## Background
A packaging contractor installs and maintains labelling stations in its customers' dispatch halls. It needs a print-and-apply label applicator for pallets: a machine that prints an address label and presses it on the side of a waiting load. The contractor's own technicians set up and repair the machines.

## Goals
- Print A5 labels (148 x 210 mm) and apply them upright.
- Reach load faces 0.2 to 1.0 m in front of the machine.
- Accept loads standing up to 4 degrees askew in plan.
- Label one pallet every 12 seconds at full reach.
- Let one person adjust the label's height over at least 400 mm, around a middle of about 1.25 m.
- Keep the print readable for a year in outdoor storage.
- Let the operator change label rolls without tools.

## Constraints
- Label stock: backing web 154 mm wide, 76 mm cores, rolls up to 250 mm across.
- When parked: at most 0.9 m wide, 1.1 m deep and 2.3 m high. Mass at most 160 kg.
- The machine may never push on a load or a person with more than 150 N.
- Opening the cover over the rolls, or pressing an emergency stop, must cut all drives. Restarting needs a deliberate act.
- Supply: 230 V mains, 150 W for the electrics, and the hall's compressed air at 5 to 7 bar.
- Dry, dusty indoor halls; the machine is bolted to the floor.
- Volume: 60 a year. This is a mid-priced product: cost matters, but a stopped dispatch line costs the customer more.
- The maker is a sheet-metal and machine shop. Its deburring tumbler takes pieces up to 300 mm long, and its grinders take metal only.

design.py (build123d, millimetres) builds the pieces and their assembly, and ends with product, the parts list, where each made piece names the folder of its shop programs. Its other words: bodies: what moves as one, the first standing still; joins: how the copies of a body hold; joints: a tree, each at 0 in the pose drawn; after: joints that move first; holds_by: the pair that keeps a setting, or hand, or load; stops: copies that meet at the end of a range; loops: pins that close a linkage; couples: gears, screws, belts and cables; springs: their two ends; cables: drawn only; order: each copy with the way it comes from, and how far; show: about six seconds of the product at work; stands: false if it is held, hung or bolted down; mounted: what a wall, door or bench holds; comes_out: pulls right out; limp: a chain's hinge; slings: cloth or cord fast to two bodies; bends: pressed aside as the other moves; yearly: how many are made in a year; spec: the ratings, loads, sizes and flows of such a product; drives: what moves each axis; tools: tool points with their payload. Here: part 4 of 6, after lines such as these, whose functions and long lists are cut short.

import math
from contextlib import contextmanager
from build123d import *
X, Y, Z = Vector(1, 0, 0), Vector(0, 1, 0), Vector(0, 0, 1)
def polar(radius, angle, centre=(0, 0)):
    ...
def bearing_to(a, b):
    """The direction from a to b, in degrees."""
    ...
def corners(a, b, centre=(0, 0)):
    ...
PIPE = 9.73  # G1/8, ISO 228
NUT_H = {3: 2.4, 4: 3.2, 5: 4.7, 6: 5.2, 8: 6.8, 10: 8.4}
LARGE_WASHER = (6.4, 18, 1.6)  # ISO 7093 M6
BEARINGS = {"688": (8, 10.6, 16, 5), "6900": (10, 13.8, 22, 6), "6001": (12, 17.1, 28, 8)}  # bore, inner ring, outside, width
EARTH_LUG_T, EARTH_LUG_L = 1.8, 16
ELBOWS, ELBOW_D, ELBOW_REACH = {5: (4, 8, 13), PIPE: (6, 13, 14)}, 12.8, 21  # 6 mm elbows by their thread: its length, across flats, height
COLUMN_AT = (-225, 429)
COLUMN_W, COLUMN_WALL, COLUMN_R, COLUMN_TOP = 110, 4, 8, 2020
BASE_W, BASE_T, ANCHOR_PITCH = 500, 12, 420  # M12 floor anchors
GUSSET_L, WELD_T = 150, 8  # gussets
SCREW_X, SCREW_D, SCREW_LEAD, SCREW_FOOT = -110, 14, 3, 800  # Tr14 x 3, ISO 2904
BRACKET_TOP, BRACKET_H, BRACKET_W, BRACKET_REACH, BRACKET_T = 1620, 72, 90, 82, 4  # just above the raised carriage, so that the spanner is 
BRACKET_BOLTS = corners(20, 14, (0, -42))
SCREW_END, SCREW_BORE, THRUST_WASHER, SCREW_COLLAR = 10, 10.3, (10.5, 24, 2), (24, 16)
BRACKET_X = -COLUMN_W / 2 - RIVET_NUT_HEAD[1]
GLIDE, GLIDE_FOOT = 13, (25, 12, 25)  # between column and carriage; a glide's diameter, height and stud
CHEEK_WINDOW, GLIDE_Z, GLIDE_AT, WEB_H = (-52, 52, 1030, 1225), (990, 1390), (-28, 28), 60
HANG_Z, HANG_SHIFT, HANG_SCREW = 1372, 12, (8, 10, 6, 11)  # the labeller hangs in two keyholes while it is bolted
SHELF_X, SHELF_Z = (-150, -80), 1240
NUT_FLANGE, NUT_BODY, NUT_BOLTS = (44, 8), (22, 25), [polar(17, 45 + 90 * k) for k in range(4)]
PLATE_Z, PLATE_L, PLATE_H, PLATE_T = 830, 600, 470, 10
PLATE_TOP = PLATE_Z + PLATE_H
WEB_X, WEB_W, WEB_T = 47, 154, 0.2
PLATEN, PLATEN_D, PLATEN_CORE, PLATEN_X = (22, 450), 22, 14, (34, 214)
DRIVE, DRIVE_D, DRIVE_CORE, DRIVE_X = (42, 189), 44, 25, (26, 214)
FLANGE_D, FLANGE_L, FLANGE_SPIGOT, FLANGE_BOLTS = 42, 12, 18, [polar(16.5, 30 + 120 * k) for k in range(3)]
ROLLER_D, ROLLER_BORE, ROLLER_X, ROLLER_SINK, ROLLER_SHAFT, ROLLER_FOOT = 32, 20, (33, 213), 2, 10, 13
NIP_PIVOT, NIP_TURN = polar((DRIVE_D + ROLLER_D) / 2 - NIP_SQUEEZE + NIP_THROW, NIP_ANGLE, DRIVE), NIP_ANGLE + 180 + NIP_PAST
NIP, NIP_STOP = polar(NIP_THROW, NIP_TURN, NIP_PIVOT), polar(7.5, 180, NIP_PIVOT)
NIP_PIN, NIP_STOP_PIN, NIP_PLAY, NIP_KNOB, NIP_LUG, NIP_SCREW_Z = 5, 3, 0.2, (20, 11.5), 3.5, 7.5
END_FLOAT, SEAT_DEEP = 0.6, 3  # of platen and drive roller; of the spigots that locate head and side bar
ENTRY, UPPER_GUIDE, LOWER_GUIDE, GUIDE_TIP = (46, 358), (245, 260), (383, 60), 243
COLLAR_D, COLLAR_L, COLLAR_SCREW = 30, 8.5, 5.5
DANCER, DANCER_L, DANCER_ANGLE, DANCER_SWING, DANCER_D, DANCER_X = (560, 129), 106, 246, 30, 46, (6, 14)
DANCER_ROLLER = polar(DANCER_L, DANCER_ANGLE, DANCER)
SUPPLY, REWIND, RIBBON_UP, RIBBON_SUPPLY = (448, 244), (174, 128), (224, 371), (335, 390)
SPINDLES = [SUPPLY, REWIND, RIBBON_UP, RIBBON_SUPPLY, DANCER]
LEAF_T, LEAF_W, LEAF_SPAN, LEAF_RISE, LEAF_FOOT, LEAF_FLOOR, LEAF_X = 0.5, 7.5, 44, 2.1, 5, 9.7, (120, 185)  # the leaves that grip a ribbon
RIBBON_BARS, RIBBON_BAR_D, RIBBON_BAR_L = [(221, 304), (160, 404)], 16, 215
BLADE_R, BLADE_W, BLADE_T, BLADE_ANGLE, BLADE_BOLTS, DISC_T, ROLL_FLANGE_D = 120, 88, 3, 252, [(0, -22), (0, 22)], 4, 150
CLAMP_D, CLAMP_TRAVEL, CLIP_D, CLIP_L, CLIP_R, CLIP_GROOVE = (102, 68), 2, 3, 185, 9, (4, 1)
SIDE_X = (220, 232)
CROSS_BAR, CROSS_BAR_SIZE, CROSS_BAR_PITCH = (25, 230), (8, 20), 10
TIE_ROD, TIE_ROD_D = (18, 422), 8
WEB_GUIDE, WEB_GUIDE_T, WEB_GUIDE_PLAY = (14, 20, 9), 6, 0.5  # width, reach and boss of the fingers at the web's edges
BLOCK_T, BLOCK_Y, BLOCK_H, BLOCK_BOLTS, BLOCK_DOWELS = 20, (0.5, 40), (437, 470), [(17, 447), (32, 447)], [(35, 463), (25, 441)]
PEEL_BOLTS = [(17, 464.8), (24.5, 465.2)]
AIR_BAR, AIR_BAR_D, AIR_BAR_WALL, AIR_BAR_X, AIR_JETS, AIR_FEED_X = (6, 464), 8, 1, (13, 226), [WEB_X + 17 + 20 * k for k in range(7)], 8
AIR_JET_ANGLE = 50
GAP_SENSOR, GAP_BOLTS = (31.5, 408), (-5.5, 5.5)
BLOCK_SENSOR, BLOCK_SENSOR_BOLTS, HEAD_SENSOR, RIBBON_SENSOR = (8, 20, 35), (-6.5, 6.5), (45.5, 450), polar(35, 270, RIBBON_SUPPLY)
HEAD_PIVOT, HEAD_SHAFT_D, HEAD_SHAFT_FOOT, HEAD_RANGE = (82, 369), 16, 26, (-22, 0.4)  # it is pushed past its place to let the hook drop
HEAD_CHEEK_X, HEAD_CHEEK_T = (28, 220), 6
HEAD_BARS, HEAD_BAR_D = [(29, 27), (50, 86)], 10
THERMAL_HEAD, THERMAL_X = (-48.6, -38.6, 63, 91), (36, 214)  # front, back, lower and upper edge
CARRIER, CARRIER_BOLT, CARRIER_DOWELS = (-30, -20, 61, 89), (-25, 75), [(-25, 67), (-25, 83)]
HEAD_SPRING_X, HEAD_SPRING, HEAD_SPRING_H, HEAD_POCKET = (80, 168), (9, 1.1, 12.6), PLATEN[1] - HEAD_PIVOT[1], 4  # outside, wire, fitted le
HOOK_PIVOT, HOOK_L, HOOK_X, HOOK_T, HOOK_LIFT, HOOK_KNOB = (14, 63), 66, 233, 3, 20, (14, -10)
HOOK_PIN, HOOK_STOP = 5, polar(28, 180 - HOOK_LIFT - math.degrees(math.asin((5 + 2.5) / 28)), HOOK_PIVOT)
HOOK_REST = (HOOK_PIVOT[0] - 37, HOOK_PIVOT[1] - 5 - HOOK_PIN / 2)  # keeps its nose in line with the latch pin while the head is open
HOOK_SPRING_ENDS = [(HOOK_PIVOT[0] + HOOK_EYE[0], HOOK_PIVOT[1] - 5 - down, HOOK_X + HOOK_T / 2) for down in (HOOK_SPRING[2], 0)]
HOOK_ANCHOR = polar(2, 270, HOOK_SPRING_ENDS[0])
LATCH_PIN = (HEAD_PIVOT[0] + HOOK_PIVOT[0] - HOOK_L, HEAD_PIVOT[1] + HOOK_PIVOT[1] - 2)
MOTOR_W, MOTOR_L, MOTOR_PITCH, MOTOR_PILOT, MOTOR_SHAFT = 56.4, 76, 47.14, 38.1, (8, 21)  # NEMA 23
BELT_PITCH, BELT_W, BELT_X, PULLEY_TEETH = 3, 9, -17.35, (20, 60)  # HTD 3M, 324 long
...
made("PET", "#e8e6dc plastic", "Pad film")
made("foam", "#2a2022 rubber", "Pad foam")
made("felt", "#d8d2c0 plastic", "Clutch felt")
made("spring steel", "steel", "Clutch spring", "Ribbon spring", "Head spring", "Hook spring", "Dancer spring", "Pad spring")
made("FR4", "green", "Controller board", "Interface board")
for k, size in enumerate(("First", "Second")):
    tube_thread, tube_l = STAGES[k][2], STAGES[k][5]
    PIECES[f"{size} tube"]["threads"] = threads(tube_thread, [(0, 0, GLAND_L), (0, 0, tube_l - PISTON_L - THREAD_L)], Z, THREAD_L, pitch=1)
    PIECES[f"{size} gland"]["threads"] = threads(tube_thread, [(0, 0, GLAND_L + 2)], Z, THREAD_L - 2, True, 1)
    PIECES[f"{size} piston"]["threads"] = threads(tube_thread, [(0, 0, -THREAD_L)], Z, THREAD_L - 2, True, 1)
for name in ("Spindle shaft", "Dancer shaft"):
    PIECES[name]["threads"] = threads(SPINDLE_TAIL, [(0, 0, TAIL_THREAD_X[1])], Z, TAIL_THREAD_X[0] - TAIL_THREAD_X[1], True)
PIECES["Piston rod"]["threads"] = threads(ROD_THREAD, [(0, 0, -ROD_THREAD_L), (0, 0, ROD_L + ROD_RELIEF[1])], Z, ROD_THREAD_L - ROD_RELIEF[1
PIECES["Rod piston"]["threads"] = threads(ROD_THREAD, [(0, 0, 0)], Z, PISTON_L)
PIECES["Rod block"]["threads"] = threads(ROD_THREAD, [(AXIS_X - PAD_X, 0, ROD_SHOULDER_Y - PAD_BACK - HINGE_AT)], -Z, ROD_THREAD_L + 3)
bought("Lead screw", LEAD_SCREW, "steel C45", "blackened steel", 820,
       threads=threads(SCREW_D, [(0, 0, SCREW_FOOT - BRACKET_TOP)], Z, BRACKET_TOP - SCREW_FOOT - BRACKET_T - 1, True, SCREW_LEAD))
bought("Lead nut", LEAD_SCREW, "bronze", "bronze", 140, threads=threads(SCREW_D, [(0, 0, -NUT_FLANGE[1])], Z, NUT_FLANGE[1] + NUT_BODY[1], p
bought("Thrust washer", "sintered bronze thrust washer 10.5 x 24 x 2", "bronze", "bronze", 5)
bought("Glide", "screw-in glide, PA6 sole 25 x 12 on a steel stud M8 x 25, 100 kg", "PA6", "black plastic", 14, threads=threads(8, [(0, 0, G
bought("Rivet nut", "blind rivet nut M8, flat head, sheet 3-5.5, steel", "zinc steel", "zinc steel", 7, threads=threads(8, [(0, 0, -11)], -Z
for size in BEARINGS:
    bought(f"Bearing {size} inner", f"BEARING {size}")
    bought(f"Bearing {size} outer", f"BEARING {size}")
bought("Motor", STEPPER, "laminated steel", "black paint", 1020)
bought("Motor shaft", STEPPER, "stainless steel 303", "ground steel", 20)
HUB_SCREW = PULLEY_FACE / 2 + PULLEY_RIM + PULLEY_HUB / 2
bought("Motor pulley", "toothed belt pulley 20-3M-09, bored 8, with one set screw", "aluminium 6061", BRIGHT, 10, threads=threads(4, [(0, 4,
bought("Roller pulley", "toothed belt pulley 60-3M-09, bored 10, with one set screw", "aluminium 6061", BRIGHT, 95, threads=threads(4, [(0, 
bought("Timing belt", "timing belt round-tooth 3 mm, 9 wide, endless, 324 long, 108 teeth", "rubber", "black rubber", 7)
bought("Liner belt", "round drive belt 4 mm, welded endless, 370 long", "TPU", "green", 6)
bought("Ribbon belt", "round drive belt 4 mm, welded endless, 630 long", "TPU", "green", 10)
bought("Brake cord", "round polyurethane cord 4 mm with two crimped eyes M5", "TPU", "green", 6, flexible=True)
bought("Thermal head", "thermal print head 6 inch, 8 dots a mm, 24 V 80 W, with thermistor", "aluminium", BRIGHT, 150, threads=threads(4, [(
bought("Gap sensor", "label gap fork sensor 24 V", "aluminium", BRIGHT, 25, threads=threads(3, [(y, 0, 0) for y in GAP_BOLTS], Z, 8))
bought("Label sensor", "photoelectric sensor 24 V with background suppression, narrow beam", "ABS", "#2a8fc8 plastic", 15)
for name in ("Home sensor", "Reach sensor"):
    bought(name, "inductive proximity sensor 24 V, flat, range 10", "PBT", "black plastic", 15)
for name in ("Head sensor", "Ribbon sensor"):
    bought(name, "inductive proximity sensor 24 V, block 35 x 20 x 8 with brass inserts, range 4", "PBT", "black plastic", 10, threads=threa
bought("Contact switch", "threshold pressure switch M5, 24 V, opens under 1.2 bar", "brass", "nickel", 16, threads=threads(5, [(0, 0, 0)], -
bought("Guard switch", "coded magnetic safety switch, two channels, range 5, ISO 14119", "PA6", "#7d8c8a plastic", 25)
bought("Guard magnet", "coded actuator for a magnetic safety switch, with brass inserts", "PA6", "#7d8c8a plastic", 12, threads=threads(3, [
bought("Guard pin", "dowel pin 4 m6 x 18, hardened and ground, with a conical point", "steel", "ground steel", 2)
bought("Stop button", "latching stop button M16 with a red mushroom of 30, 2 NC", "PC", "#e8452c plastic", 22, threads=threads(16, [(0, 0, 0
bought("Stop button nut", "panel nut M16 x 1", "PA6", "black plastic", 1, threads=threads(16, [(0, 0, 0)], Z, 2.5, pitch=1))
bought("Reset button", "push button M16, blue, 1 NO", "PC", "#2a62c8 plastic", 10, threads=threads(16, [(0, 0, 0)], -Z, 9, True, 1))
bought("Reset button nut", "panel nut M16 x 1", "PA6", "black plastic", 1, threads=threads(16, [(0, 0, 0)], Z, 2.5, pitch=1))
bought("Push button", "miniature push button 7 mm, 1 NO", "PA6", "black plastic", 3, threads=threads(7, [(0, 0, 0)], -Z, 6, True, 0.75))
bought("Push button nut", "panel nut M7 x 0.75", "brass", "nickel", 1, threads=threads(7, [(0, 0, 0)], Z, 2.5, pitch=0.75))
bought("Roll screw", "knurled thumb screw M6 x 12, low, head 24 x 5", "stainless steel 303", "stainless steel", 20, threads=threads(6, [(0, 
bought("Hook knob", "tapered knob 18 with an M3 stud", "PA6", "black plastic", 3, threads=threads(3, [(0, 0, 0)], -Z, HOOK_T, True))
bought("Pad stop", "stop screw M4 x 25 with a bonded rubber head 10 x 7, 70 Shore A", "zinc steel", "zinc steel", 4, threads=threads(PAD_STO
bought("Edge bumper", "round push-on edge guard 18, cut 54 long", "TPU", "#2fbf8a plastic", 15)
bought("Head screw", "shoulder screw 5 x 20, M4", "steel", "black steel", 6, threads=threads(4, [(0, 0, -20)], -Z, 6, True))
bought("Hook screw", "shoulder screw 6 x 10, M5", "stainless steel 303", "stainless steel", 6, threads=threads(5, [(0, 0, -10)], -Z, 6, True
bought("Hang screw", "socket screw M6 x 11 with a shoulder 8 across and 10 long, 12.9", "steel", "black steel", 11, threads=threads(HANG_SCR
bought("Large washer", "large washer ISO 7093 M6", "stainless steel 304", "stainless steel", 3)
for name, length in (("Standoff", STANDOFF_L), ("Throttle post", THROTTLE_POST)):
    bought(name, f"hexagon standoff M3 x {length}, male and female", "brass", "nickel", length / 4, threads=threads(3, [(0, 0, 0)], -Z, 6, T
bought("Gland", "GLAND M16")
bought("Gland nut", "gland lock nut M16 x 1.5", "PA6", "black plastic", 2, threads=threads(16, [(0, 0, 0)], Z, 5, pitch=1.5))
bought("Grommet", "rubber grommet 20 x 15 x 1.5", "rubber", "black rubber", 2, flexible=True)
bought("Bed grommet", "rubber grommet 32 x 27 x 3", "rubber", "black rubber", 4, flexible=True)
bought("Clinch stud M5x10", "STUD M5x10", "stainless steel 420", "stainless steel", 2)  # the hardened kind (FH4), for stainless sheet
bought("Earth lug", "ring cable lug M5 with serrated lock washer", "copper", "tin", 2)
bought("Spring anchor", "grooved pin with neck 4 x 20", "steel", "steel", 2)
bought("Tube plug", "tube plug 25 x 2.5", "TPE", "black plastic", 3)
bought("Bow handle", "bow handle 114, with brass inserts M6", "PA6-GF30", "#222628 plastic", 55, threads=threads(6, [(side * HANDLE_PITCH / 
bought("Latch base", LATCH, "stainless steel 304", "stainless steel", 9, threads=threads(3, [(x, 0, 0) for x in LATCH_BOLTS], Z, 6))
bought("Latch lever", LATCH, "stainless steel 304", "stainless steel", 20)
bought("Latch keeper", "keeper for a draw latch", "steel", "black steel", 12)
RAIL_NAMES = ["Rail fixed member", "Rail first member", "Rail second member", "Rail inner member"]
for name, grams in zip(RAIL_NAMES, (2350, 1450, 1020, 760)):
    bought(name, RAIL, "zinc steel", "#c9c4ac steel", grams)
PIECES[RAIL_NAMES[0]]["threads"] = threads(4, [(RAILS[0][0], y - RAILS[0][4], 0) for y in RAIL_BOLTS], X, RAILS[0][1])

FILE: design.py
PIECES[RAIL_NAMES[3]]["threads"] = threads(4, [(RAIL_X, y - RAILS[3][4], 0) for y in TIP_BOLTS + TAIL_BOLTS], -X, -RAILS[3][1])
ENERGY_CHAIN = "energy chain 24 x 18, pitch 20, radius 38, 45 links and two ends with brass inserts"
bought("Chain link", ENERGY_CHAIN, "PA6", "#3c4240 plastic", 3)
bought("Chain end", ENERGY_CHAIN, "PA6", "#3c4240 plastic", 8, threads=threads(3, [(x, -CHAIN_H / 2, 0) for x in CHAIN_BOLTS], Y, 3.5))
bought("Head bush", "wrapped bush with PTFE lining 45 x 50 x 10", "steel", "steel", 28)
for rod, outside in LIP_SEALS.items():
    bought(f"Lip seal {rod}", f"pneumatic lip seal {rod} x {outside} x {LIP_SEAL_W}, NBR, greased for life", "rubber NBR", "black rubber", 1)
for bore, (floor, width) in PISTON_SEALS.items():
    bought(f"Piston seal {bore}", f"low-friction pneumatic piston seal {bore} x {floor} x {width}, double-acting, NBR, greased for life", "rubber NBR", "black rubber", 1)
for name in [f"Piston band {bore}" for bore in PISTON_SEALS] + [f"Gland band {stage[7]}" for stage in STAGES]:
    bought(name, f"slit guide band {BAND_W} x {BAND_T}, filled PTFE, for a diameter of {name[-2:]}", "PTFE", "#5a5048 plastic", 1, flexible=True)
bought("Throttle", "push-in elbow with exhaust throttle G1/8, 6 mm", "brass", "nickel", 22, threads=threads(PIPE, [(0, 0, 0)], -Z, 6, True))
bought("Line throttle", "push-in one-way throttle in line, 6 mm", "PBT", "grey plastic", 14)
for name, thread, size in (("Cap elbow", PIPE, "G1/8"), ("Rod elbow", 5, "M5 with one-way supply throttle")):
    bought(name, f"push-in elbow {size}, 6 mm tube, swivelling, 10 bar", "brass", "nickel", 12, threads=threads(thread, [(0, 0, 0)], -Z, ELBOWS[thread][0], True))
for name, tube in (("Air bar fitting", 4), ("Pad fitting", 6)):
    bought(name, f"push-in pneumatic fitting M5, {tube} mm tube, straight, 10 bar", "brass", "nickel", 2 * tube, threads=threads(5, [(0, 0, 0)], -Z, 4, True))
bought("Bulkhead", "push-in bulkhead union M14 x 1, 6 mm", "brass", "blackened steel", 20, threads=threads(14, [(0, 0, 0)], -Z, 12, True, 1))
bought("Bulkhead nut", "panel nut M14 x 1", "brass", "nickel", 2, threads=threads(14, [(0, 0, 0)], Z, 2.5, pitch=1))
bought("Valve terminal", "valve terminal 24 V, 2 W a coil: soft-start dump valve, dual-pressure 5/2 valve with a 0.6 bar regulator, a restrictor ahead of it and a 0.7 bar relief valve on one side, three throttled 3/2 valves", "aluminium", BRIGHT, 620, threads=threads(4, [(x, 0, 0) for x in MANIFOLD_BOLTS], Z, 8))
bought("Ejector", "vacuum ejector with filter and silencer, 6 mm vacuum port, brass inserts", "PBT", "grey plastic", 55, threads=threads(4, [(x, 0, 0) for x in EJECTOR_BOLTS], Z, 8))
bought("Regulator", "air filter regulator G1/4, 0.5 to 4 bar, set to 3.2, with gauge port G1/4", "aluminium", BRIGHT, 190,
       threads=threads(4, [(x, 16, 0) for x in (-12, 12)], Z, 8) + threads(RELIEF_PORT, [(0, 0, REGULATOR_DEEP)], -Z, 9, pitch=RELIEF_PITCH))
bought("Relief valve", "relief valve G1/4, sealed at 3.5 bar, passes the regulator's full flow at 3.85 bar", "brass", "brass", 60, threads=threads(RELIEF_PORT, [(0, 0, 0)], -Z, 8, True, RELIEF_PITCH))
bought("Power supply", "enclosed power supply 24 V 150 W, 6.5 A, 159 x 97 x 30, for 230 V", "aluminium", BRIGHT, 480, threads=threads(3, level(SUPPLY_BOLTS), Z, 3))
bought("Stepper driver", "microstepping driver 20 to 50 V, 4.2 A", "aluminium", "black paint", 230)
bought("Safety relay", "two-channel safety relay 24 V, 3 NO 6 A, base with brass inserts", "PA6", "yellow plastic", 190, threads=threads(3, level(RELAY_BOLTS), Z, 5))
bought("Touch panel", "touch panel computer 5 inch, 24 V 5 W, with Ethernet and serial ports", "ABS", "#c8d4d8 plastic", 260)
bought("Mains switch", "lit rocker switch, two poles, 250 V 6 A, for a cut-out 19.2 x 22", "PA6", "#f0481c plastic", 10)
bought("Fan", "fan 60 x 15, 24 V 1.5 W", "PBT", "black plastic", 35, threads=threads(4, level(corners(FAN_PITCH / 2, FAN_PITCH / 2)), Z, 15))
bought("Fan filter", "fan filter 60, grille with a changeable mat", "PA6", "black plastic", 15)
bought("Mains inlet", "IEC C14 inlet with 2 A fuse, screw flange", "PA6", "black plastic", 18)
bought("Mains plug", "IEC C13 plug of a mains cord 3 x 0.75", "PVC", "black plastic", 25)
bought("Data socket", "RJ45 panel socket 22 mm", "PA6", "black plastic", 15, threads=threads(22, [(0, 0, 0)], -Z, 10, True, 1))
bought("Data socket nut", "panel nut M22 x 1", "PA6", "black plastic", 2, threads=threads(22, [(0, 0, 0)], Z, 2.5, pitch=1))
bought("Label roll", "roll of A5 labels on a 76 mm core", "paper", "#ecd8b8 plastic", 2300, prop=True)
bought("Liner roll", "wound liner", "paper", PAPER, 300, prop=True)
bought("Label web", "label web 154 wide", "paper", PAPER, 40, prop=True, flexible=True)
bought("Label", "A5 label", "paper", "#dfe8f4 plastic", 4, prop=True, flexible=True)
bought("Ribbon roll", "thermal-transfer ribbon on a 1 inch core", "PET", "#3a4444 plastic", 330, prop=True)
bought("Spent ribbon", "spent ribbon on a 1 inch core", "PET", "#3a4444 plastic", 70, prop=True)
bought("Ribbon", "thermal-transfer ribbon 154 wide", "PET", "#3a4444 plastic", 1, prop=True, flexible=True)


# ======== Where each copy lies, on which body, and the order in which they go together

PLACES, BODIES, JOINS, STEPS = {}, {"stand": []}, [], [[]]
STANDARDS = {"Cap screw": "ISO4762", "Button screw": "ISO7380", "Countersunk screw": "ISO10642", "Hex bolt": "ISO4017", "Set screw": "ISO4026", "Threaded rod": "ROD", "Nut": "ISO4032",
             "Lock nut": "ISO10511", "Dowel": "ISO2338", "Tapping screw": "TAPPING", "Clinch stud": "STUD", "O ring": "ORING"}
WORLD = Location()


def at(origin, z=Z, x=None):
    return Plane(origin=origin, x_dir=x, z_dir=z).location


def point(frame, p):
    return (frame * Location(tuple(p))).position


def direction(frame, v):
    return point(frame, v) - frame.position


def numbers(v):
    return [round(c, 4) + 0 for c in v]


def copy(piece, place, body):
    kind, _, size = piece.rpartition(" ")
    if piece not in PIECES:
        bought(piece, f"{STANDARDS[kind]} {size}")
    PLACES.setdefault(piece, []).append(place)
    BODIES.setdefault(body, []).append(f"{piece}-{len(PLACES[piece])}")
    return BODIES[body][-1]


def step(names, way=None, travel=0, **how):
    STEPS[-1].append({"put": names, **({"from": numbers(way), "travel": travel} if way else {}), **how})


def put(piece, place, body, way=None, travel=60, join=None, **how):
    """One step of the order: a copy, or a list of them; join is (kind, the copies that it is joined to)."""
    names = [copy(piece, p, body) for p in (place if isinstance(place, list) else [place])]
    step(names, way, travel, **how)
    JOINS.extend([name, other, join[0]] for name in names for other in (join[1:] if join else ()))
    return names if isinstance(place, list) else names[0]


def fasten(piece, points, way, body, frame=WORLD, travel=None, **more):
    """Screws, nuts or washers that bear at points and come from way."""
    length = float(piece.rpartition("x")[2]) if "x" in piece.rpartition(" ")[2] else 12
    return put(piece, [frame * at(p, way) for p in points], body, direction(frame, way), travel or length + 3, **more)


@contextmanager
def aside(name, way=None, travel=0, **how):
    """A group that is built on the bench and then put on."""
    STEPS.append([])
    yield
    steps = STEPS.pop()
    STEPS[-1].append({"group": name, "steps": steps})
    step([f"@{name}"], way, travel, **how)


def ball_bearing(size, place, inner_body, outer_body, way, seat=None, travel=40):
    rings = [copy(f"Bearing {size} inner", place, inner_body), copy(f"Bearing {size} outer", place, outer_body)]
    step(rings, way, travel)
    if seat:
        press(seat, rings[1])
    return rings


def in_groove(piece, frame, z, body):
    put(piece, frame * Location((0, 0, z)), body, in_place="opened")  # stretched or folded into its groove


def press(shaft, *rings):
    JOINS.extend([ring, shaft, "press"] for ring in rings)


COLUMN = Location((*COLUMN_AT, 0))
PRINTER = at((0, 0, PLATE_Z), X, Y)
BOX = Location(BOX_AT, (0, BOX_TILT, 0))


def on_plate(p=(0, 0), x=0, turn=0, flip=False):
    return PRINTER * Location((*p, x), (0, 0, turn)) * Rotation(0, 180 * flip, 0)


def on_arm(y, x=AXIS_X):
    return at((x, y, AXIS_Z), Y, X)


def from_behind(piece, points, body="carriage", x=-PLATE_T):
    return fasten(piece, level(points, x), -Z, body, PRINTER)


def from_front(piece, points, x, body="carriage"):
    return fasten(piece, level(points, x), Z, body, PRINTER)


def set_screw(d, length, place, seat, z, body):
    """Bears on a shaft, or its flat, at y = seat."""
    fasten(f"Set screw M{d}x{length}", [(0, seat + length, z)], Y, body, place, travel=length + 10)


def rivet_nuts(points, way):
    fasten("Rivet nut", points, way, "stand", COLUMN, travel=25, join=("crimp", "Column-1"))


def lift_stop(z):
    rivet_nuts([(-COLUMN_W / 2, 0, z)], -X)
    with aside(f"lift stop {z:.0f}", -X, 30):
        fasten("Cap screw M8x30", [(BRACKET_X - NUT_H[8], 0, z)], -X, "stand", COLUMN)
        put("Nut M8", COLUMN * at((BRACKET_X, 0, z), -X), "stand", X, 30)


def lay_stand():
    half = COLUMN_W / 2
    base = put("Base plate", COLUMN, "stand")
    column = put("Column", COLUMN, "stand", Z, join=("weld", base))  # MAG fillet welds
    for k in range(4):
        side = COLUMN * Rotation(0, 0, 90 * k)
        put("Base gusset", side * at((half, WELD_T / 2, BASE_T), -Y, X), "stand", direction(side, X), join=("weld", base, column))
    lift_stop(LIFT_STOPS[0])
    gap = half + GLIDE
    with aside("carriage", Z, COLUMN_TOP - GLIDE_Z[0] + WEB_H):
        cheeks = [put("Carriage cheek", COLUMN * at((0, -gap, 0), -Y, X), "carriage")]
        webs = put("Carriage web", [COLUMN * at((x, 0, z), X, Y) for x in (-gap - WELD_T, gap) for z in GLIDE_Z], "carriage", Y, join=("weld", cheeks[0]))
        shelf = put("Nut shelf", COLUMN * Location((SCREW_X, 0, SHELF_Z)), "carriage", Y, join=("weld", cheeks[0]))
        cheeks.append(put("Carriage cheek", COLUMN * at((0, gap + WELD_T, 0), -Y, X), "carriage", Y, join=("weld", *webs, shelf)))
        put("Carriage flange", at((-WELD_T, COLUMN_AT[1], 0), X, Y), "carriage", X, join=("weld", *cheeks))
        for k in range(4):
            side, places = COLUMN * Rotation(0, 0, 90 * k), [(y, z) for y in GLIDE_AT for z in GLIDE_Z]
            put("Glide", [side * at((half + 0.05, *p), X) for p in places], "carriage", direction(side, -X), 26)
            fasten("Nut M8", [(gap + WELD_T, *p) for p in places], X, "carriage", side, travel=20)
        put("Lead nut", COLUMN * Location((SCREW_X, 0, SHELF_Z)), "carriage", -Z)
        fasten("Cap screw M5x16", [(SCREW_X + x, y, SHELF_Z - NUT_FLANGE[1]) for x, y in NUT_BOLTS], -Z, "carriage", COLUMN)
    lift_stop(LIFT_STOPS[1])
    rivet_nuts([(-half, y, BRACKET_TOP + z) for y, z in BRACKET_BOLTS], -X)
    rivet_nuts([(ROOT_X + x, -half, z) for x, z in ROOT_BOLTS], -Y)
    top, back = (COLUMN * Location((x, 0, BRACKET_TOP)) for x in (SCREW_X, BRACKET_X))
    put("Lead screw", top, "height screw", Z, 700)
    with aside("screw bracket", Z, 110):
        bracket = put("Screw bracket", back, "stand")
        put("Screw shelf", back, "stand", Z, join=("weld", bracket))
    fasten("Hex bolt M8x25", [(-BRACKET_T, *p) for p in BRACKET_BOLTS], -X, "stand", back)
    put("Thrust washer", top, "stand", Z, 35)
    collar = put("Screw collar", top * Location((0, 0, THRUST_WASHER[2])), "height screw", Z, 35)
    put("Dowel 4x24", top * at((0, -SCREW_COLLAR[0] / 2, THRUST_WASHER[2] + SCREW_COLLAR[1] / 2), Y), "height screw", -Y, 30, join=("press", collar))


SPINDLE_BODIES = ["label spindle", "liner spindle", "ribbon take up", "ribbon supply", "dancer"]
SPINDLE_TURNS = [0, BLADE_ANGLE, 0, 0, DANCER_ANGLE]


def end_screw(p, x, body):
    from_front("Large washer", [p], x, body)
    from_front("Button screw M6x12", [p], x + LARGE_WASHER[2], body)


def lay_roller(piece, p, shaft_body, body):
    a, b = ROLLER_X[0] + ROLLER_SINK, ROLLER_X[1] - ROLLER_SINK
    with aside(body, X, GUIDE_TIP):
        tube = put(piece, on_plate(p), body)
        for x, way in ((a, -X), (b - BEARINGS["6900"][3], X)):
            ball_bearing("6900", on_plate(p, x), shaft_body, body, way, tube)
    collar = on_plate(p, b, -90)
    put("Web collar", collar, shaft_body, X)
    set_screw(4, 8, collar, ROLLER_SHAFT / 2, COLLAR_SCREW, shaft_body)


def lay_nip():
    place, ends = on_plate(NIP, 0, NIP_TURN), (0.5 - PLATE_T, SIDE_X[0] - 12)
    with aside("nip", X, 30):
        shaft = put("Nip shaft", place, "nip shaft")
        for piece, x, way in zip(("Dowel 5x20", "Dowel 5x35"), ends, (-X, X)):
            put(piece, on_plate(NIP_PIVOT, x), "nip shaft", way, 20, join=("glue", shaft))
        lay_roller("Nip roller", NIP, "nip shaft", "nip roller")


def lay_head():
    head = on_plate(HEAD_PIVOT)
    put("Head sensor", on_plate(HEAD_SENSOR), "carriage", X)
    from_behind("Cap screw M3x16", SENSOR_SCREWS[0])
    put("Head shaft", head, "carriage", X)
    from_behind("Cap screw M6x16", [HEAD_PIVOT])
    with aside("head frame", X, 240):
        carrier = put("Head carrier", head, "head")
        seats = [(THERMAL_HEAD[1], HEAD_SPRING_H, x) for x in HEAD_SPRING_X]
        put("Head spring", [head * at(p, X) for p in seats], "head", -Y, 20)
        put("Thermal head", head, "head", -Y)  # floats 1.4 on its screws against the springs
        fasten("Head screw", shifted(seats, (20, 0)), X, "head", head, travel=30)
        for x, way in zip(HEAD_CHEEK_X, (-1, 1)):
            outside = x + HEAD_CHEEK_T * (way > 0)
            put("Dowel 3x14", [head * at((*p, outside - way), -way * Z) for p in CARRIER_DOWELS], "head", way * X, 20, join=("press", carrier))
            cheek = put("Head cheek", on_plate(HEAD_PIVOT, x), "head", way * X)
            if way < 0:
                put("Head bar", [head * Location((*p, x + HEAD_CHEEK_T)) for p in HEAD_BARS], "head", X)
            fasten("Button screw M4x12", level(HEAD_BARS + [CARRIER_BOLT], outside), way * Z, "head", head)
        put("Dowel 5x16", [head * Location((*p, HEAD_CHEEK_X[1])) for p in (HOOK_STOP, HOOK_REST)], "head", X, join=("press", cheek))
        put("Spring anchor", head * at((*HOOK_ANCHOR, HOOK_SPRING_ENDS[0][2] + ANCHOR_NECK), -Z), "head", X, join=("press", cheek))
    end_screw(HEAD_PIVOT, HEAD_CHEEK_X[1] + HEAD_CHEEK_T + 0.2, "carriage")


def lay_rollers():
    with aside("motor", X, 40):
        step([copy("Motor", on_plate(MOTOR), "carriage"), copy("Motor shaft", on_plate(MOTOR), "motor rotor")])
        pulley = on_plate(MOTOR, BELT_X)
        put("Motor pulley", pulley, "motor rotor", -X, 30)
        set_screw(4, 4, pulley, MOTOR_SHAFT[0] / 2 - 0.5, HUB_SCREW, "motor rotor")
    from_front("Cap screw M4x14", MOTOR_BOLTS, 5)
    for p, body, turn in zip(SPINDLES, SPINDLE_BODIES, SPINDLE_TURNS):
        width = BEARINGS["6001"][3]
        with aside(f"{body} cartridge", -X, 250):
            shaft = put("Dancer shaft" if p == DANCER else "Spindle shaft", on_plate(p, 0, turn), body)
            front = ball_bearing("6001", on_plate(p, BEARING_X[0] - width), body, "carriage", -X, travel=100)
            put("Bearing spacer", on_plate(p, BEARING_X[1] + width), body, -X, 100)
            rear = ball_bearing("6001", on_plate(p, BEARING_X[1]), body, "carriage", -X, travel=100)
            press(shaft, front[0], rear[0])
            put("Spindle housing", on_plate(p, -PLATE_T, flip=True), "carriage", -X, 100, join=("glue", front[1], rear[1]))
        from_behind("Cap screw M5x14", shifted(HOUSING_BOLTS, p), x=-PLATE_T - HOUSING_FLANGE[1])
    with aside("drive flange", X, 30):
        drive_ring, _ = ball_bearing("6900", on_plate(DRIVE, FLANGE_L - BEARINGS["6900"][3]), "drive roller", "carriage", X, put("Bearing flange", on_plate(DRIVE), "carriage"))
    from_front("Cap screw M3x20", shifted(FLANGE_BOLTS, DRIVE), FLANGE_L)
    with aside("drive roller", X, 90):
        drive = put("Drive shaft", on_plate(DRIVE), "drive roller")
        put("Drive rubber", on_plate(DRIVE), "drive roller", X, 210, join=("glue", drive))
    press(drive, drive_ring)
    with aside("platen block", X, 30):
        holder = put("Platen block", on_plate(), "carriage")
        ball_bearing("688", on_plate(PLATEN, BLOCK_T - BEARINGS["688"][3]), "platen", "carriage", X, holder)
        fasten("Air bar fitting", [(AIR_BAR[0], BLOCK_H[0], AIR_FEED_X)], -Y, "carriage", PRINTER)
        put("Air bar", on_plate(AIR_BAR, AIR_BAR_X[0], AIR_JET_ANGLE), "carriage", X, join=("glue", holder))
        put("Peel bar", on_plate(PLATEN, BLOCK_T), "carriage", X)
        from_behind("Countersunk screw M3x30", PEEL_BOLTS, x=0)
    from_behind("Cap screw M5x16", BLOCK_BOLTS)
    with aside("platen", X, 220):
        platen = put("Platen shaft", on_plate(PLATEN), "platen")
        put("Platen rubber", on_plate(PLATEN), "platen", X, 200, join=("glue", platen))
    put("Gap sensor", on_plate(GAP_SENSOR), "carriage", X)
    from_behind("Cap screw M3x16", [(GAP_SENSOR[0] + y, GAP_SENSOR[1]) for y in GAP_BOLTS])
    put("Cross bar", on_plate(CROSS_BAR), "carriage", X)
    from_behind("Button screw M4x20", CROSS_BOLTS)
    with aside("tie rod", X, 30):
        put("Tie rod", on_plate(TIE_ROD, -SEAT_DEEP), "carriage")
        for x, way in ((WEB_X - WEB_GUIDE_PLAY - WEB_GUIDE_T, -X), (WEB_X + WEB_W + WEB_GUIDE_PLAY, X)):
            put("Web guide", on_plate(TIE_ROD, x, 90), "carriage", way)
            set_screw(4, 4, on_plate(TIE_ROD, x, 90), TIE_ROD_D / 2, WEB_GUIDE_T / 2, "carriage")
    from_behind("Cap screw M4x14", [TIE_ROD])
    lay_nip()
    for p, shaft, screw_l, body in ((ENTRY, "Frame shaft", 16, "entry roller"), (UPPER_GUIDE, "Guide shaft", 20, "upper guide"), (LOWER_GUIDE, "Guide shaft", 20, "lower guide")):
        put(shaft, on_plate(p), "carriage", X)
        from_behind(f"Cap screw M6x{screw_l}", [p])
        lay_roller("Guide roller", p, "carriage", body)
    lay_head()
    put("Ribbon bar", [on_plate(p) for p in RIBBON_BARS], "carriage", X)
    from_behind("Cap screw M6x20", RIBBON_BARS)
    with aside("side bar", X, 40):
        bar = put("Side bar", on_plate(x=SIDE_X[0]), "carriage")
        ball_bearing("6900", on_plate(DRIVE, SIDE_X[0]), "drive roller", "carriage", -X, bar)
        ball_bearing("688", on_plate(PLATEN, SIDE_X[0]), "platen", "carriage", -X, bar)
        put("Dowel 5x16", on_plate(LATCH_PIN, SIDE_X[0] + 1), "carriage", X, join=("press", bar))
        put("Dowel 3x14", on_plate(NIP_STOP, SIDE_X[0] + 1), "carriage", X, join=("press", bar))
    from_front("Button screw M4x20", CROSS_BOLTS, SIDE_X[1])
    from_front("Button screw M4x16", [TIE_ROD], SIDE_X[1])
    from_front("Button screw M3x20", PEEL_BOLTS, SIDE_X[1])
    from_front("Button screw M5x16", [ENTRY], SIDE_X[1])
    knob = on_plate(NIP_PIVOT, SIDE_X[1] + 0.3, 180)
    put("Nip knob", knob, "nip shaft", X, 20)
    set_screw(4, 6, knob, NIP_PIN / 2, NIP_SCREW_Z, "nip shaft")
    hook, cheek_face = shifted([HOOK_PIVOT], HEAD_PIVOT)[0], HEAD_CHEEK_X[1] + HEAD_CHEEK_T
    put("Hook spacer", on_plate(hook, cheek_face), "head", X)
    with aside("hook", X, 30):
        put("Head hook", on_plate(hook, HOOK_X), "hook")
        put("Hook knob", on_plate(shifted([HOOK_KNOB], hook)[0], HOOK_X + HOOK_T), "hook", X)
    fasten("Hook screw", level([hook], cheek_face + 10), Z, "head", PRINTER, travel=20)
    put("Hook spring", on_plate(HEAD_PIVOT) * at(HOOK_SPRING_ENDS[0], Y), "head", X, 20)

def lay_spindles():
    flat = SPINDLE_D / 2 - SPINDLE_FLAT
    with aside("dancer arm", X, 40):
        put("Dancer arm", on_plate(DANCER, DANCER_X[0], DANCER_ANGLE), "dancer")
        put("Dancer pin", on_plate(DANCER_ROLLER), "dancer", X)
        from_behind("Button screw M6x20", [DANCER_ROLLER], "dancer", DANCER_X[0])
        lay_roller("Dancer roller", DANCER_ROLLER, "dancer", "dancer roller")
    end_screw(DANCER, DANCER_X[1], "dancer")
    stacks = [("Roll flange", "Label mandrel", "Label roll", 25), ("Rewind blade", "Rewind mandrel", "Liner roll", 25), ("Ribbon flange", "Ribbon mandrel", "Spent ribbon", 6),
              ("Ribbon flange", "Ribbon mandrel", "Ribbon roll", 6)]
    for p, body, turn, (backing, core, roll, screw_l) in zip(SPINDLES, SPINDLE_BODIES, SPINDLE_TURNS, stacks):
        place = on_plate(p, 0, turn)
        with aside(f"{body} mandrel", X, 220):
            core = put(core, place, body)
            put(backing, on_plate(p, MANDREL_X[0], turn), body, -X)
            if p in (RIBBON_UP, RIBBON_SUPPLY):
                put("Core leaf", [place * Location((LEAF_FLOOR, 0, x)) for x in LEAF_X], body, direction(place, X), 10)
                fasten("Button screw M3x4", [(LEAF_FLOOR + LEAF_T, 0, x) for x in LEAF_X], X, body, place)
            if p == REWIND:
                fasten("Button screw M4x12", level(BLADE_BOLTS, MANDREL_X[0]), -Z, body, place)
        set_screw(5, screw_l, place, flat, MANDREL_SCREW_X, body)
        put(roll, place, body, X, 220)
        if p == SUPPLY:
            put("Roll clamp", place, body, X)
            from_front("Roll screw", [p], MANDREL_X[1] + CLAMP_TRAVEL, body)
        else:
            end_screw(p, MANDREL_X[1], body)
        if p == REWIND:
            put("Liner clip", on_plate(p, MANDREL_X[1] + 9, turn), body, X, 200, join=("clamp", core))


def clutch_face(p, x, turn, body, felt_behind, piece="Clutch plate"):
    """A plate on the shaft's flat with its felt; x is the face nearest the main plate."""
    with aside(f"{body} clutch {int(felt_behind)}", -X, 60):
        plate = put(piece, on_plate(p, x - CLUTCH_T * (2 - felt_behind), turn), body)
        put("Clutch felt", on_plate(p, x - CLUTCH_T * (1 + felt_behind)), body, -X if felt_behind else X, join=("glue", plate))


def lay_drive_side():
    tail_flat, spring_x = SPINDLE_TAIL / 2 - SPINDLE_FLAT, CLUTCH_PULLEY_X - CLUTCH_PULLEY_W - 2 * CLUTCH_T
    pulley = on_plate(DRIVE, BELT_X)
    put("Roller pulley", pulley, "drive roller", -X)
    set_screw(4, 8, pulley, tail_flat, -HUB_SCREW, "drive roller")
    put("Timing belt", on_plate(DRIVE, BELT_X, MOTOR_ANGLE), "carriage", in_place="wound")  # endless, like the two round belts, and laid over its pulleys
    put("Driver pulley", on_plate(DRIVE), "drive roller", -X)
    set_screw(5, 8, on_plate(DRIVE), tail_flat, DRIVER_X[0] - 6, "drive roller")
    for p, body, turn in zip(SPINDLES, SPINDLE_BODIES, SPINDLE_TURNS):
        if p != RIBBON_SUPPLY:
            put("Short spacer", on_plate(p, CLUTCH_X), body, -X)
        if p in (REWIND, RIBBON_UP):
            clutch_face(p, CLUTCH_X, turn, body, True)
            with aside(f"{body} pulley", -X, 60):
                wheel = put("Clutch pulley", on_plate(p, CLUTCH_PULLEY_X, flip=True) if p == RIBBON_UP else on_plate(p, CLUTCH_PULLEY_X - CLUTCH_PULLEY_W), body)
                ball_bearing("6900", on_plate(p, CLUTCH_PULLEY_X - CLUTCH_SEAT), body, body, X, wheel)
                ball_bearing("6900", on_plate(p, CLUTCH_PULLEY_X - CLUTCH_PULLEY_W + CLUTCH_SEAT, flip=True), body, body, -X, wheel)
            clutch_face(p, CLUTCH_PULLEY_X - CLUTCH_PULLEY_W, turn, body, False)
        elif p == RIBBON_SUPPLY:  # drags on its housing
            put("Ribbon sensor", on_plate(RIBBON_SENSOR, -PLATE_T, 90, flip=True), "carriage", -X)
            from_front("Button screw M3x16", SENSOR_SCREWS[1], 0)
            clutch_face(p, -PLATE_T - HOUSING_BODY[1], turn, body, False, "Ribbon vane")
            put("Ribbon spring", on_plate(p, spring_x + LONG_SPACER - CLUTCH_SPRING[2]), body, -X, 60)
            put("Long spacer", on_plate(p, spring_x - CLUTCH_SPRING[2]), body, -X)
        elif p == SUPPLY:
            put("Brake drum", on_plate(p, CLUTCH_X), body, -X)
            set_screw(5, 20, on_plate(p, CLUTCH_X), tail_flat, -DRUM_SCREW, body)
        else:
            lever_x = CLUTCH_X - LEVER_T
            with aside("brake lever", -X, 60):
                lever = put("Brake lever", on_plate(p, lever_x, turn), body)
                put("Spring anchor", on_plate(SPRING_EYE, CLUTCH_X - ANCHOR_L), body, -X, join=("press", lever))
            put("Long spacer", on_plate(p, lever_x - LONG_SPACER), body, -X)
        nut_x = CLUTCH_X - DRUM_L if p in (SUPPLY, DANCER) else spring_x - CLUTCH_SPRING[2]
        if p in (REWIND, RIBBON_UP):
            put("Clutch spring" if p == REWIND else "Ribbon spring", on_plate(p, nut_x), body, -X, 40)
        fasten("Lock nut M10", level([p], nut_x), -Z, body, PRINTER, travel=30)
    put("Brake cord", on_plate(), "carriage", in_place="wound")
    for p, body in ((BRAKE_PILLAR, "carriage"), (BRAKE_EYE, "dancer")):
        from_behind("Button screw M5x10", [p], body, CLUTCH_X - LEVER_T - BRAKE_LUG[1])
    put("Liner belt", on_plate(DRIVE, CORD_X[0], bearing_to(DRIVE, REWIND)), "carriage", in_place="wound")
    put("Ribbon belt", on_plate(DRIVE, CORD_X[1], bearing_to(DRIVE, RIBBON_UP)), "carriage", in_place="wound")
    put("Dancer spring", PRINTER * at(SPRING_ENDS[0], Vector(SPRING_ENDS[1]) - Vector(SPRING_ENDS[0])), "carriage", -X, 50)
    holes = shifted(board_holes(INTERFACE_SIZE), INTERFACE)
    from_behind("Standoff", holes)
    put("Interface board", on_plate(INTERFACE, -PLATE_T - STANDOFF_L, flip=True), "carriage", -X)
    from_behind("Button screw M3x6", holes, x=-PLATE_T - STANDOFF_L - BOARD_T)
    from_front("Button screw M5x20", [EARTH_STUD], 0)
    put("Earth lug", on_plate(EARTH_STUD, -PLATE_T, 180, flip=True), "carriage", -X, 20)
    from_behind("Nut M5", [EARTH_STUD], x=-PLATE_T - EARTH_LUG_T)


SPRING_ENDS = [(*polar(r, LEVER_ANGLE + 90, SPRING_EYE), DANCER_SPRING_X) for r in (2 + DANCER_SPRING[2], 2)]


def lay_top():
    top, face = Location((0, 0, PLATE_TOP)), PANEL_X[1]
    with aside("top plate", Z, 60):
        put("Top plate", top, "carriage")
        with aside("button panel", -Z, 30):
            put("Button panel", top, "carriage")
            for piece, places in (("Stop button", [STOP_BUTTON]), ("Push button", KEYS)):
                fasten(piece, [(face, *p) for p in places], X, "carriage", travel=35)
                fasten(f"{piece} nut", [(face - PANEL_T, *p) for p in places], -X, "carriage", travel=32)
        fasten("Countersunk screw M4x12", level(PANEL_BOLTS, TOP_T), Z, "carriage", top)
        fasten("Nut M4", level(PANEL_BOLTS, -PANEL_T), -Z, "carriage", top, travel=6)
        put("Guard switch", top * Location((*SWITCH_AT, 0)), "carriage", -Z)
        fasten("Cap screw M3x20", [(SWITCH_AT[0], SWITCH_AT[1] + y, -SWITCH_SIZE[2]) for y in SWITCH_BOLTS], -Z, "carriage", top)
        put("Guard horn", [top * Location((0, y, 0)) for y in HORN_YS], "carriage", -Z)
        fasten("Button screw M3x16", [(x, y, TOP_T) for y in HORN_YS for x in HORN_BOLTS], Z, "carriage", top)
    fasten("Button screw M4x16", [(-PLATE_T / 2, y, TOP_T) for y in TOP_BOLTS], Z, "carriage", top)
    put("Arm post", [Location((0, y, 0)) for y in POST_YS], "carriage", Z)
    from_behind("Cap screw M6x22", POST_BOLTS)
    for k in (1, len(POST_YS)):
        put("Dowel 6x20", at((POST_T - LEDGE_DEEP, POST_YS[k - 1], LEDGE_Z), X), "carriage", X, 20, join=("press", f"Arm post-{k}"))
    fasten("Hang screw", [(-HANG_SCREW[1], y, HANG_Z) for y in POST_YS[2:]], -X, "carriage", travel=25)
    put("Arm foot", top * Location((0, 0, TOP_T)), "carriage", Z)
    fasten("Hex bolt M6x10", level(FOOT_BOLTS, TOP_T + FOOT_T), Z, "carriage", top)
    put("Threaded rod M6x67", [Location((*p, BED_Z - BED_T)) for p in STUDS], "carriage", Z, 20)
    fasten("Nut M6", [(*p, TOP_T + raised) for p, raised in zip(STUDS, (FOOT_T, 0))], Z, "carriage", top, travel=70)


BUFFER_NAMES = dict(zip(BUFFERS, ("First buffer", "Second buffer", "Rod buffer")))


def piston_rings(piston, place, bore, body):
    in_groove(f"Piston seal {bore}", place, PISTON_SEAL_AT, body)
    in_groove(f"Piston band {bore}", place, PISTON_BAND_AT, body)
    put(BUFFER_NAMES[bore], place, body, -Y, 30, join=("glue", piston))


def lay_stage(k, size, bore):
    """Liner and gland go on from the front over the stage inside them, and the piston closes the rear. Every thread of the cylinder is locked with adhesive."""
    _, tube, _, _, liner, length, _, runs = STAGES[k]
    body, front, shoulder = f"stage {k + 1}", on_arm(STAGE_Y[k]), on_arm(STAGE_Y[k] + length - PISTON_L)
    over_rod, tip = STAGE_Y[k] + length - ROD_SHOULDER_Y, -THREAD_L - SPIGOT_L
    put(f"{size} liner", front, body, -Y, over_rod)
    with aside(f"{body} gland", -Y, over_rod):
        put(f"{size} gland", front, body)
        in_groove(f"Gland band {runs}", front, GLAND_BAND_AT, body)
        in_groove(f"Lip seal {runs}", front, GLAND_SEAL_AT, body)
        in_groove(f"O ring {tube - 3}x2", front, LAND_SEAL_AT, body)
    put(f"{size} tube", front, body, Y, 520)
    with aside(f"{body} piston", Y, 40):
        piston = put(f"{size} piston", shoulder, body)
        piston_rings(piston, shoulder, bore, body)
        in_groove(f"O ring {liner - 3}x2", shoulder, tip + SPIGOT_L / 2, body)
        put(BUFFER_NAMES[liner], shoulder * Location((0, 0, tip - BUFFER_T)), body, -Y, 10, join=("glue", piston))


def lay_cylinder():
    rod_end = on_arm(ROD_SHOULDER_Y + ROD_L)
    rod = put("Piston rod", on_arm(ROD_SHOULDER_Y), "rod")
    with aside("rod piston", Y, 25):
        piston_rings(put("Rod piston", rod_end, "rod"), rod_end, STAGES[1][4], "rod")
    lay_stage(1, "Second", STAGES[0][4])
    lay_stage(0, "First", BARREL_BORE)
    seat = on_arm(BARREL_Y[0])
    sleeve = put("Stop sleeve", seat, "carriage", -Y, 1400)
    with aside("barrel", Y, 150):
        barrel = put("Barrel", seat, "carriage")
        for z in (BARREL_RING_AT, BARREL_L - BARREL_RING_AT):
            in_groove(f"O ring {BARREL_D - 3}x2", seat, z, "carriage")
    JOINS.append([barrel, sleeve, "glue"])
    with aside("cylinder head", -Y, 1300):
        head = put("Cylinder head", on_arm(HEAD_Y), "carriage")
        put(f"Lip seal {STAGES[0][0]}", on_arm(HEAD_Y + BUSH_L + LIP_SEAL_W / 2 + 0.25), "carriage", -Y, 30)
        put("Head bush", on_arm(HEAD_Y), "carriage", -Y, 30, join=("press", head))
    with aside("cylinder cap", Y, 30):
        cap = put("Cylinder cap", on_arm(CAP_Y), "carriage")
        put("First buffer", on_arm(BARREL_Y[1] - BUFFER_T), "carriage", -Y, 20, join=("glue", cap))
    ties = corners(CYL_TIE, CYL_TIE, (AXIS_X, AXIS_Z))
    put("Threaded rod M6x562", [at((x, HEAD_Y - 7, z), -Y) for x, z in ties], "carriage", Y, 570)
    fasten("Lock nut M6", [(x, HEAD_Y, z) for x, z in ties], -Y, "carriage")
    fasten("Lock nut M6", [(x, CAP_Y + CYL_CAP_L, z) for x, z in ties], Y, "carriage")
    put("Rod block", on_arm(PAD_BACK + HINGE_AT, PAD_X), "rod", -Y, 35, join=("glue", rod))


def lay_pad():
    back = on_arm(PAD_BACK, PAD_X)
    put("Pad spring", [back * Location((side * PAD_SPRING_X, 0, CLEVIS_T)) for side in (-1, 1)], "rod", -Y, 20)
    with aside("pad", -Y, 40):
        under = put("Pad plate", on_arm(PAD_BACK - PAD_LAYERS[3], PAD_X), "pad")
        for k, piece in ((2, "Pad foam"), (1, "Pad face"), (0, "Pad film")):
            under = put(piece, on_arm(PAD_Y + sum(PAD_LAYERS[:k]), PAD_X), "pad", -Y, join=("glue", under))
        clevis = put("Pad clevis", back, "pad", Y)
        fasten("Button screw M4x12", level(CLEVIS_BOLTS, CLEVIS_T), Z, "pad", back)
        fasten("Pad fitting", level([PAD_PORT]), Z, "pad", back)
        for k, p in enumerate(PAD_STOPS):
            with aside(f"pad stop {k + 1}", Y, 10):
                fasten("Pad stop", [(*p, PAD_STOP_REACH - PAD_STOP[3])], Z, "pad", back)
                put("Nut M4", back * Location(p), "pad", -Y, 10)
    put("Dowel 6x45", back * at((0, -22.5, HINGE_AT), Y), "pad", Z, 120, join=("press", clevis))


ROLLING_LINKS = range(2, sum(CHAIN_LINKS) - 2)


def chain_body(k):
    return f"chain link {k}" if k in ROLLING_LINKS else "carriage" if k < ROLLING_LINKS[0] else "rod"


def lay_chain():
    with aside("energy chain", -Y, 720):
        for k in (0, *ROLLING_LINKS, ROLLING_LINKS[-1] + 1):
            start, end = (Vector(CHAIN_X, *chain_pin(i)) for i in (k, k + 1))
            put("Chain link" if k in ROLLING_LINKS else "Chain end", at(start, -X, end - start), chain_body(k), in_place="opened")  # the links snap together


def lay_arm():
    bed = Location((0, 0, BED_Z))
    with aside("arm", Z, 130):
        put("Arm beam", Location((BEAM_X, 0, BEAM_Z)), "carriage")
        step([copy(name, Location((0, rail[4], AXIS_Z)), body) for name, rail, body in zip(RAIL_NAMES, RAILS, ("carriage", "first rail", "second rail", "rod"))], X, 40)
        fasten("Cap screw M4x8", [(POST_T + BEAM_W - BEAM_WALL, y, AXIS_Z) for y in RAIL_BOLTS], -X, "carriage", travel=50)
        put("Nut strip", at((POST_T + BEAM_WALL, 0, 0), X, Y), "carriage", -Y, 420)
        fasten("Button screw M4x10", [(POST_T, *p) for p in STRIP_BOLTS], -X, "carriage")
        floor = put("Arm bed", bed, "carriage", -Z)
        put("Bed grommet", Location((*BED_WAY, BED_Z - BED_T)), "carriage", Z, 10, join=("snap", floor))
        fasten("Button screw M4x8", [(BEAM_X, y, -BED_T) for y in BED_BOLTS], -Z, "carriage", bed)
        put("Sensor bracket", Location((0, 0, AXIS_Z)), "rod", X)
        put("Chain bracket", Location((0, CHAIN_END_Y, AXIS_Z)), "rod", X)
        fasten("Button screw M4x6", [(RAIL_X + STRAP_T, y, AXIS_Z) for y in TIP_BOLTS], X, "rod")
        fasten("Button screw M4x8", [(RAIL_X + CHAIN_BRACKET_T, y, AXIS_Z) for y in TAIL_BOLTS], X, "rod")
        put("Label sensor", Location((SENSOR_X, sum(SENSOR_Y) / 2, SENSOR_Z)), "rod", Z)
        fasten("Button screw M3x18", level(SENSOR_BOLTS, SENSOR_Z + SENSOR_SIZE[1]), Z, "rod")
        fasten("Lock nut M3", level(SENSOR_BOLTS, SENSOR_Z - STRAP_T), -Z, "rod", travel=6)
        for piece, y in (("Home sensor", HOME_SENSOR_Y), ("Reach sensor", REACH_SENSOR_Y)):
            put(piece, Location((0, y, BED_Z + BEAM_H)), "carriage", Z)
            fasten("Button screw M3x16", [(x, y, BED_Z + BEAM_H + 10) for x in BEAM_SENSOR_BOLTS], Z, "carriage")
        with aside("cylinder", path=[[0, 0, 20], [150, 0, 0]]):
            lay_cylinder()
        fasten("Button screw M6x10", level(CYL_BOLTS, -BED_T), -Z, "carriage", bed)
        fasten("Contact switch", [(CYL_W / 2, *CONTACT_AT)], X, "carriage", on_arm(HEAD_Y), travel=60)
        for piece, p, way in zip(("Throttle", "Cap elbow"), CYL_PORTS, (Y, -Y)):
            put(piece, at(p, X, way), "carriage", X, 60)
        posts = shifted(THROTTLE_BOLTS, (HOSE_X, THROTTLE_YS[1]))
        fasten("Throttle post", level(posts), Z, "carriage", bed)
        put("Line throttle", Location((HOSE_X, THROTTLE_YS[1], AXIS_Z)), "carriage", Z)
        fasten("Button screw M3x20", level(posts, AXIS_Z + 6), Z, "carriage")
        fasten("Button screw M4x10", [(RAIL_X, y, AXIS_Z) for y in ROD_BLOCK_BOLTS], -X, "rod")
        put("Rod elbow", at((PAD_X - ROD_BLOCK_W / 2, ROD_PORT_Y, AXIS_Z), -X, Y), "rod", -X, 30)
        lay_chain()
        lay_pad()
        fasten("Button screw M3x6", [(CHAIN_X, CHAIN_FIXED_Y - y, -BED_T) for y in CHAIN_BOLTS], -Z, "carriage", bed)
        fasten("Button screw M3x6", [(CHAIN_X, CHAIN_END_Y - y, CHAIN_TOP + CHAIN_BRACKET_T) for y in CHAIN_BOLTS], Z, "rod")
    fasten("Cap screw M6x30", [(7, y, z) for y in POST_YS for z in POST_BEAM_BOLTS], -X, "carriage")
    fasten("Button screw M4x8", level(FOOT_TOP_BOLTS), Z, "carriage", bed)
    with aside("arm cover", Z, 130):
        cover = put("Arm cover", WORLD, "carriage")
        put("Chain guide", Location((CHAIN_X, 0, HOOD_Z[1] - HOOD_T)), "carriage", -Z)
        fasten("Button screw M4x10", [(CHAIN_X, y, HOOD_Z[1]) for y in GUIDE_BOLTS], Z, "carriage")
        put("Edge bumper", at((BUMPER_X[0], HOOD_Y[0], HOOD_Z[1] + 4), X, Y), "carriage", -Y, 20, join=("clamp", cover))
    fasten("Button screw M3x5", [(HOOD_X[1], y, HOOD_BOLT_Z[0]) for y in HOOD_BOLTS], X, "carriage")
    fasten("Button screw M4x6", [(HOOD_X[0], y, HOOD_BOLT_Z[1]) for y in HOOD_LEFT_BOLTS], -X, "carriage")


def lay_valves():
    with aside("valve box", -X, 30):
        put("Valve chassis", WORLD, "carriage")
        put("Regulator", at((REGULATOR_AT[0], VALVE_Y[1] - VALVE_T, REGULATOR_AT[1]), -Y, X), "carriage", path=[[0, -15, 0], [0, 0, 140]])
        fasten("Button screw M4x8", [(REGULATOR_AT[0] + x, VALVE_Y[1], REGULATOR_AT[1] + 16) for x in (-12, 12)], Y, "carriage")
        for piece, (y, z), bolts in (("Valve terminal", MANIFOLD_AT, MANIFOLD_BOLTS), ("Ejector", EJECTOR_AT, EJECTOR_BOLTS)):
            put(piece, at((-VALVE_T, y, z), -X, Y), "carriage", -X, 110)
            fasten("Button screw M4x8", [(0, y + k, z) for k in bolts], X, "carriage")
        fasten("Relief valve", [(REGULATOR_AT[0], VALVE_Y[1] - VALVE_T - REGULATOR_DEEP, REGULATOR_AT[1])], -Y, "carriage")
        put("Cover pillar", [at((-VALVE_T, *p), -X) for p in VALVE_PILLARS], "carriage", -X, 110)
        fasten("Button screw M5x10", [(0, *p) for p in VALVE_PILLARS], X, "carriage")
        fasten("Bulkhead", [(x, VALVE_Y[0], z) for x, z in VALVE_OUTLETS], -Y, "carriage", travel=25)
        fasten("Bulkhead nut", [(x, VALVE_Y[0] + VALVE_T, z) for x, z in VALVE_OUTLETS], Y, "carriage", travel=20)
        fasten("Button screw M4x8", [(x, VALVE_Y[0], z) for x, z in VALVE_SPARES], -Y, "carriage")  # they blank two spare holes
        fasten("Nut M4", [(x, VALVE_Y[0] + VALVE_T, z) for x, z in VALVE_SPARES], Y, "carriage", travel=10)
    fasten("Button screw M4x8", [(-VALVE_T, y, z) for y in POST_YS[1:3] for z in POST_VALVE_BOLTS], -X, "carriage")
    put("Valve hood", WORLD, "carriage", Z, 140)
    fasten("Button screw M5x10", [(VALVE_BACK - VALVE_T, *p) for p in VALVE_PILLARS], -X, "carriage")


def lay_glands(frame, points, way, wall, body):
    fasten("Gland", points, way, body, frame)
    fasten("Gland nut", [Vector(p) - way * wall for p in points], -way, body, frame)


def cover_screws(start, end):
    from_behind("Button screw M5x10", [p for p in PILLARS if start < p[0] < end], x=-PLATE_T - COVER_DEEP)


def lay_cable_strap():
    with aside("cable strap", -X, 110):
        strap = put("Cable strap", on_plate(x=-PLATE_T), "carriage")
        lay_glands(PRINTER, level(COVER_GLANDS, -PLATE_T - COVER_DEEP), -Z, COVER_T, "carriage")
        put("Grommet", PRINTER * at((COVER_GROMMET[0], COVER_H[1] - COVER_T, COVER_GROMMET[1]), Y), "carriage", Z, 10, join=("snap", strap))
    cover_screws(*STRAP_Y)


def lay_covers():
    put("Belt cover", on_plate(x=-PLATE_T), "carriage", -X, 110)
    cover_screws(COVER_Y[0], STRAP_Y[0])
    put("Rear cover", on_plate(x=-PLATE_T), "carriage", Y, 320)
    cover_screws(STRAP_Y[1], COVER_Y[1])


GUARD_SIDES = [at((0, -GUARD_T, LATCH_Z), -Y, X), at((0, PLATE_L + GUARD_T, LATCH_Z), Y, X)]


def lay_guard():
    with aside("guard", X, 280):
        put("Guard", WORLD, "guard")
        for side, y, way, lever in zip(GUARD_SIDES, (-GUARD_T / 2, PLATE_L + GUARD_T / 2), (-Y, Y), ("front latch", "rear latch")):
            put("Guard rail", Location((0, y, GUARD_RAIL_Z)), "guard", -Z, 30)
            fasten("Button screw M4x20", [(x, y + way.Y * GUARD_RAIL[1] / 2, GUARD_RAIL_Z + GUARD_RAIL[2] - GUARD_SLOT[1] / 2) for x in GUARD_RAIL_BOLTS], way, "guard")
            step([copy("Latch base", side, "guard"), copy("Latch lever", side, lever)], way, 30)
            fasten("Button screw M3x10", [(x, 0, -GUARD_T) for x in LATCH_BOLTS], -Z, "guard", side)
        put("Bow handle", [at((GUARD_X, y, HANDLE_Z), X, Z) for y in HANDLE_YS], "guard", X)
        fasten("Button screw M6x12", [(GUARD_X - GUARD_T, y, HANDLE_Z + side * HANDLE_PITCH / 2) for y in HANDLE_YS for side in (-1, 1)], -X, "guard")
        put("Guard magnet", Location((GUARD_X - GUARD_T, SWITCH_AT[1], MAGNET_Z)), "guard", -X)
        fasten("Button screw M3x10", [(GUARD_X, SWITCH_AT[1] + y, MAGNET_Z) for y in SWITCH_BOLTS], X, "guard")
    for side in GUARD_SIDES:
        put("Latch keeper", side, "carriage", Z, 40)
        fasten("Button screw M3x8", [(-PLATE_T / 2, y, 2 - GUARD_T) for y in KEEPER_BOLTS], Z, "carriage", side)


BEZEL = BOX * at((BOX_D / 2 - BEZEL_T, 0, 0), X, Y)
REAR = BOX * at((-BOX_D / 2 - REAR_T, 0, 0), X, Y)
CARD = BOX * at((0, SPINE_W / 2 + CARD_T, 0), -Y, X)


def earth_stud(place, sheet, thickness):
    """A stud that is clinched in the sheet, with one wire's lug and its own nut."""
    up = direction(place, Z)
    put("Clinch stud M5x10", place * Location((0, 0, -thickness)), "stand", -up, 15, join=("press", sheet))
    put("Earth lug", place, "stand", up, 15)
    fasten("Nut M5", [(0, 0, EARTH_LUG_T)], Z, "stand", place)
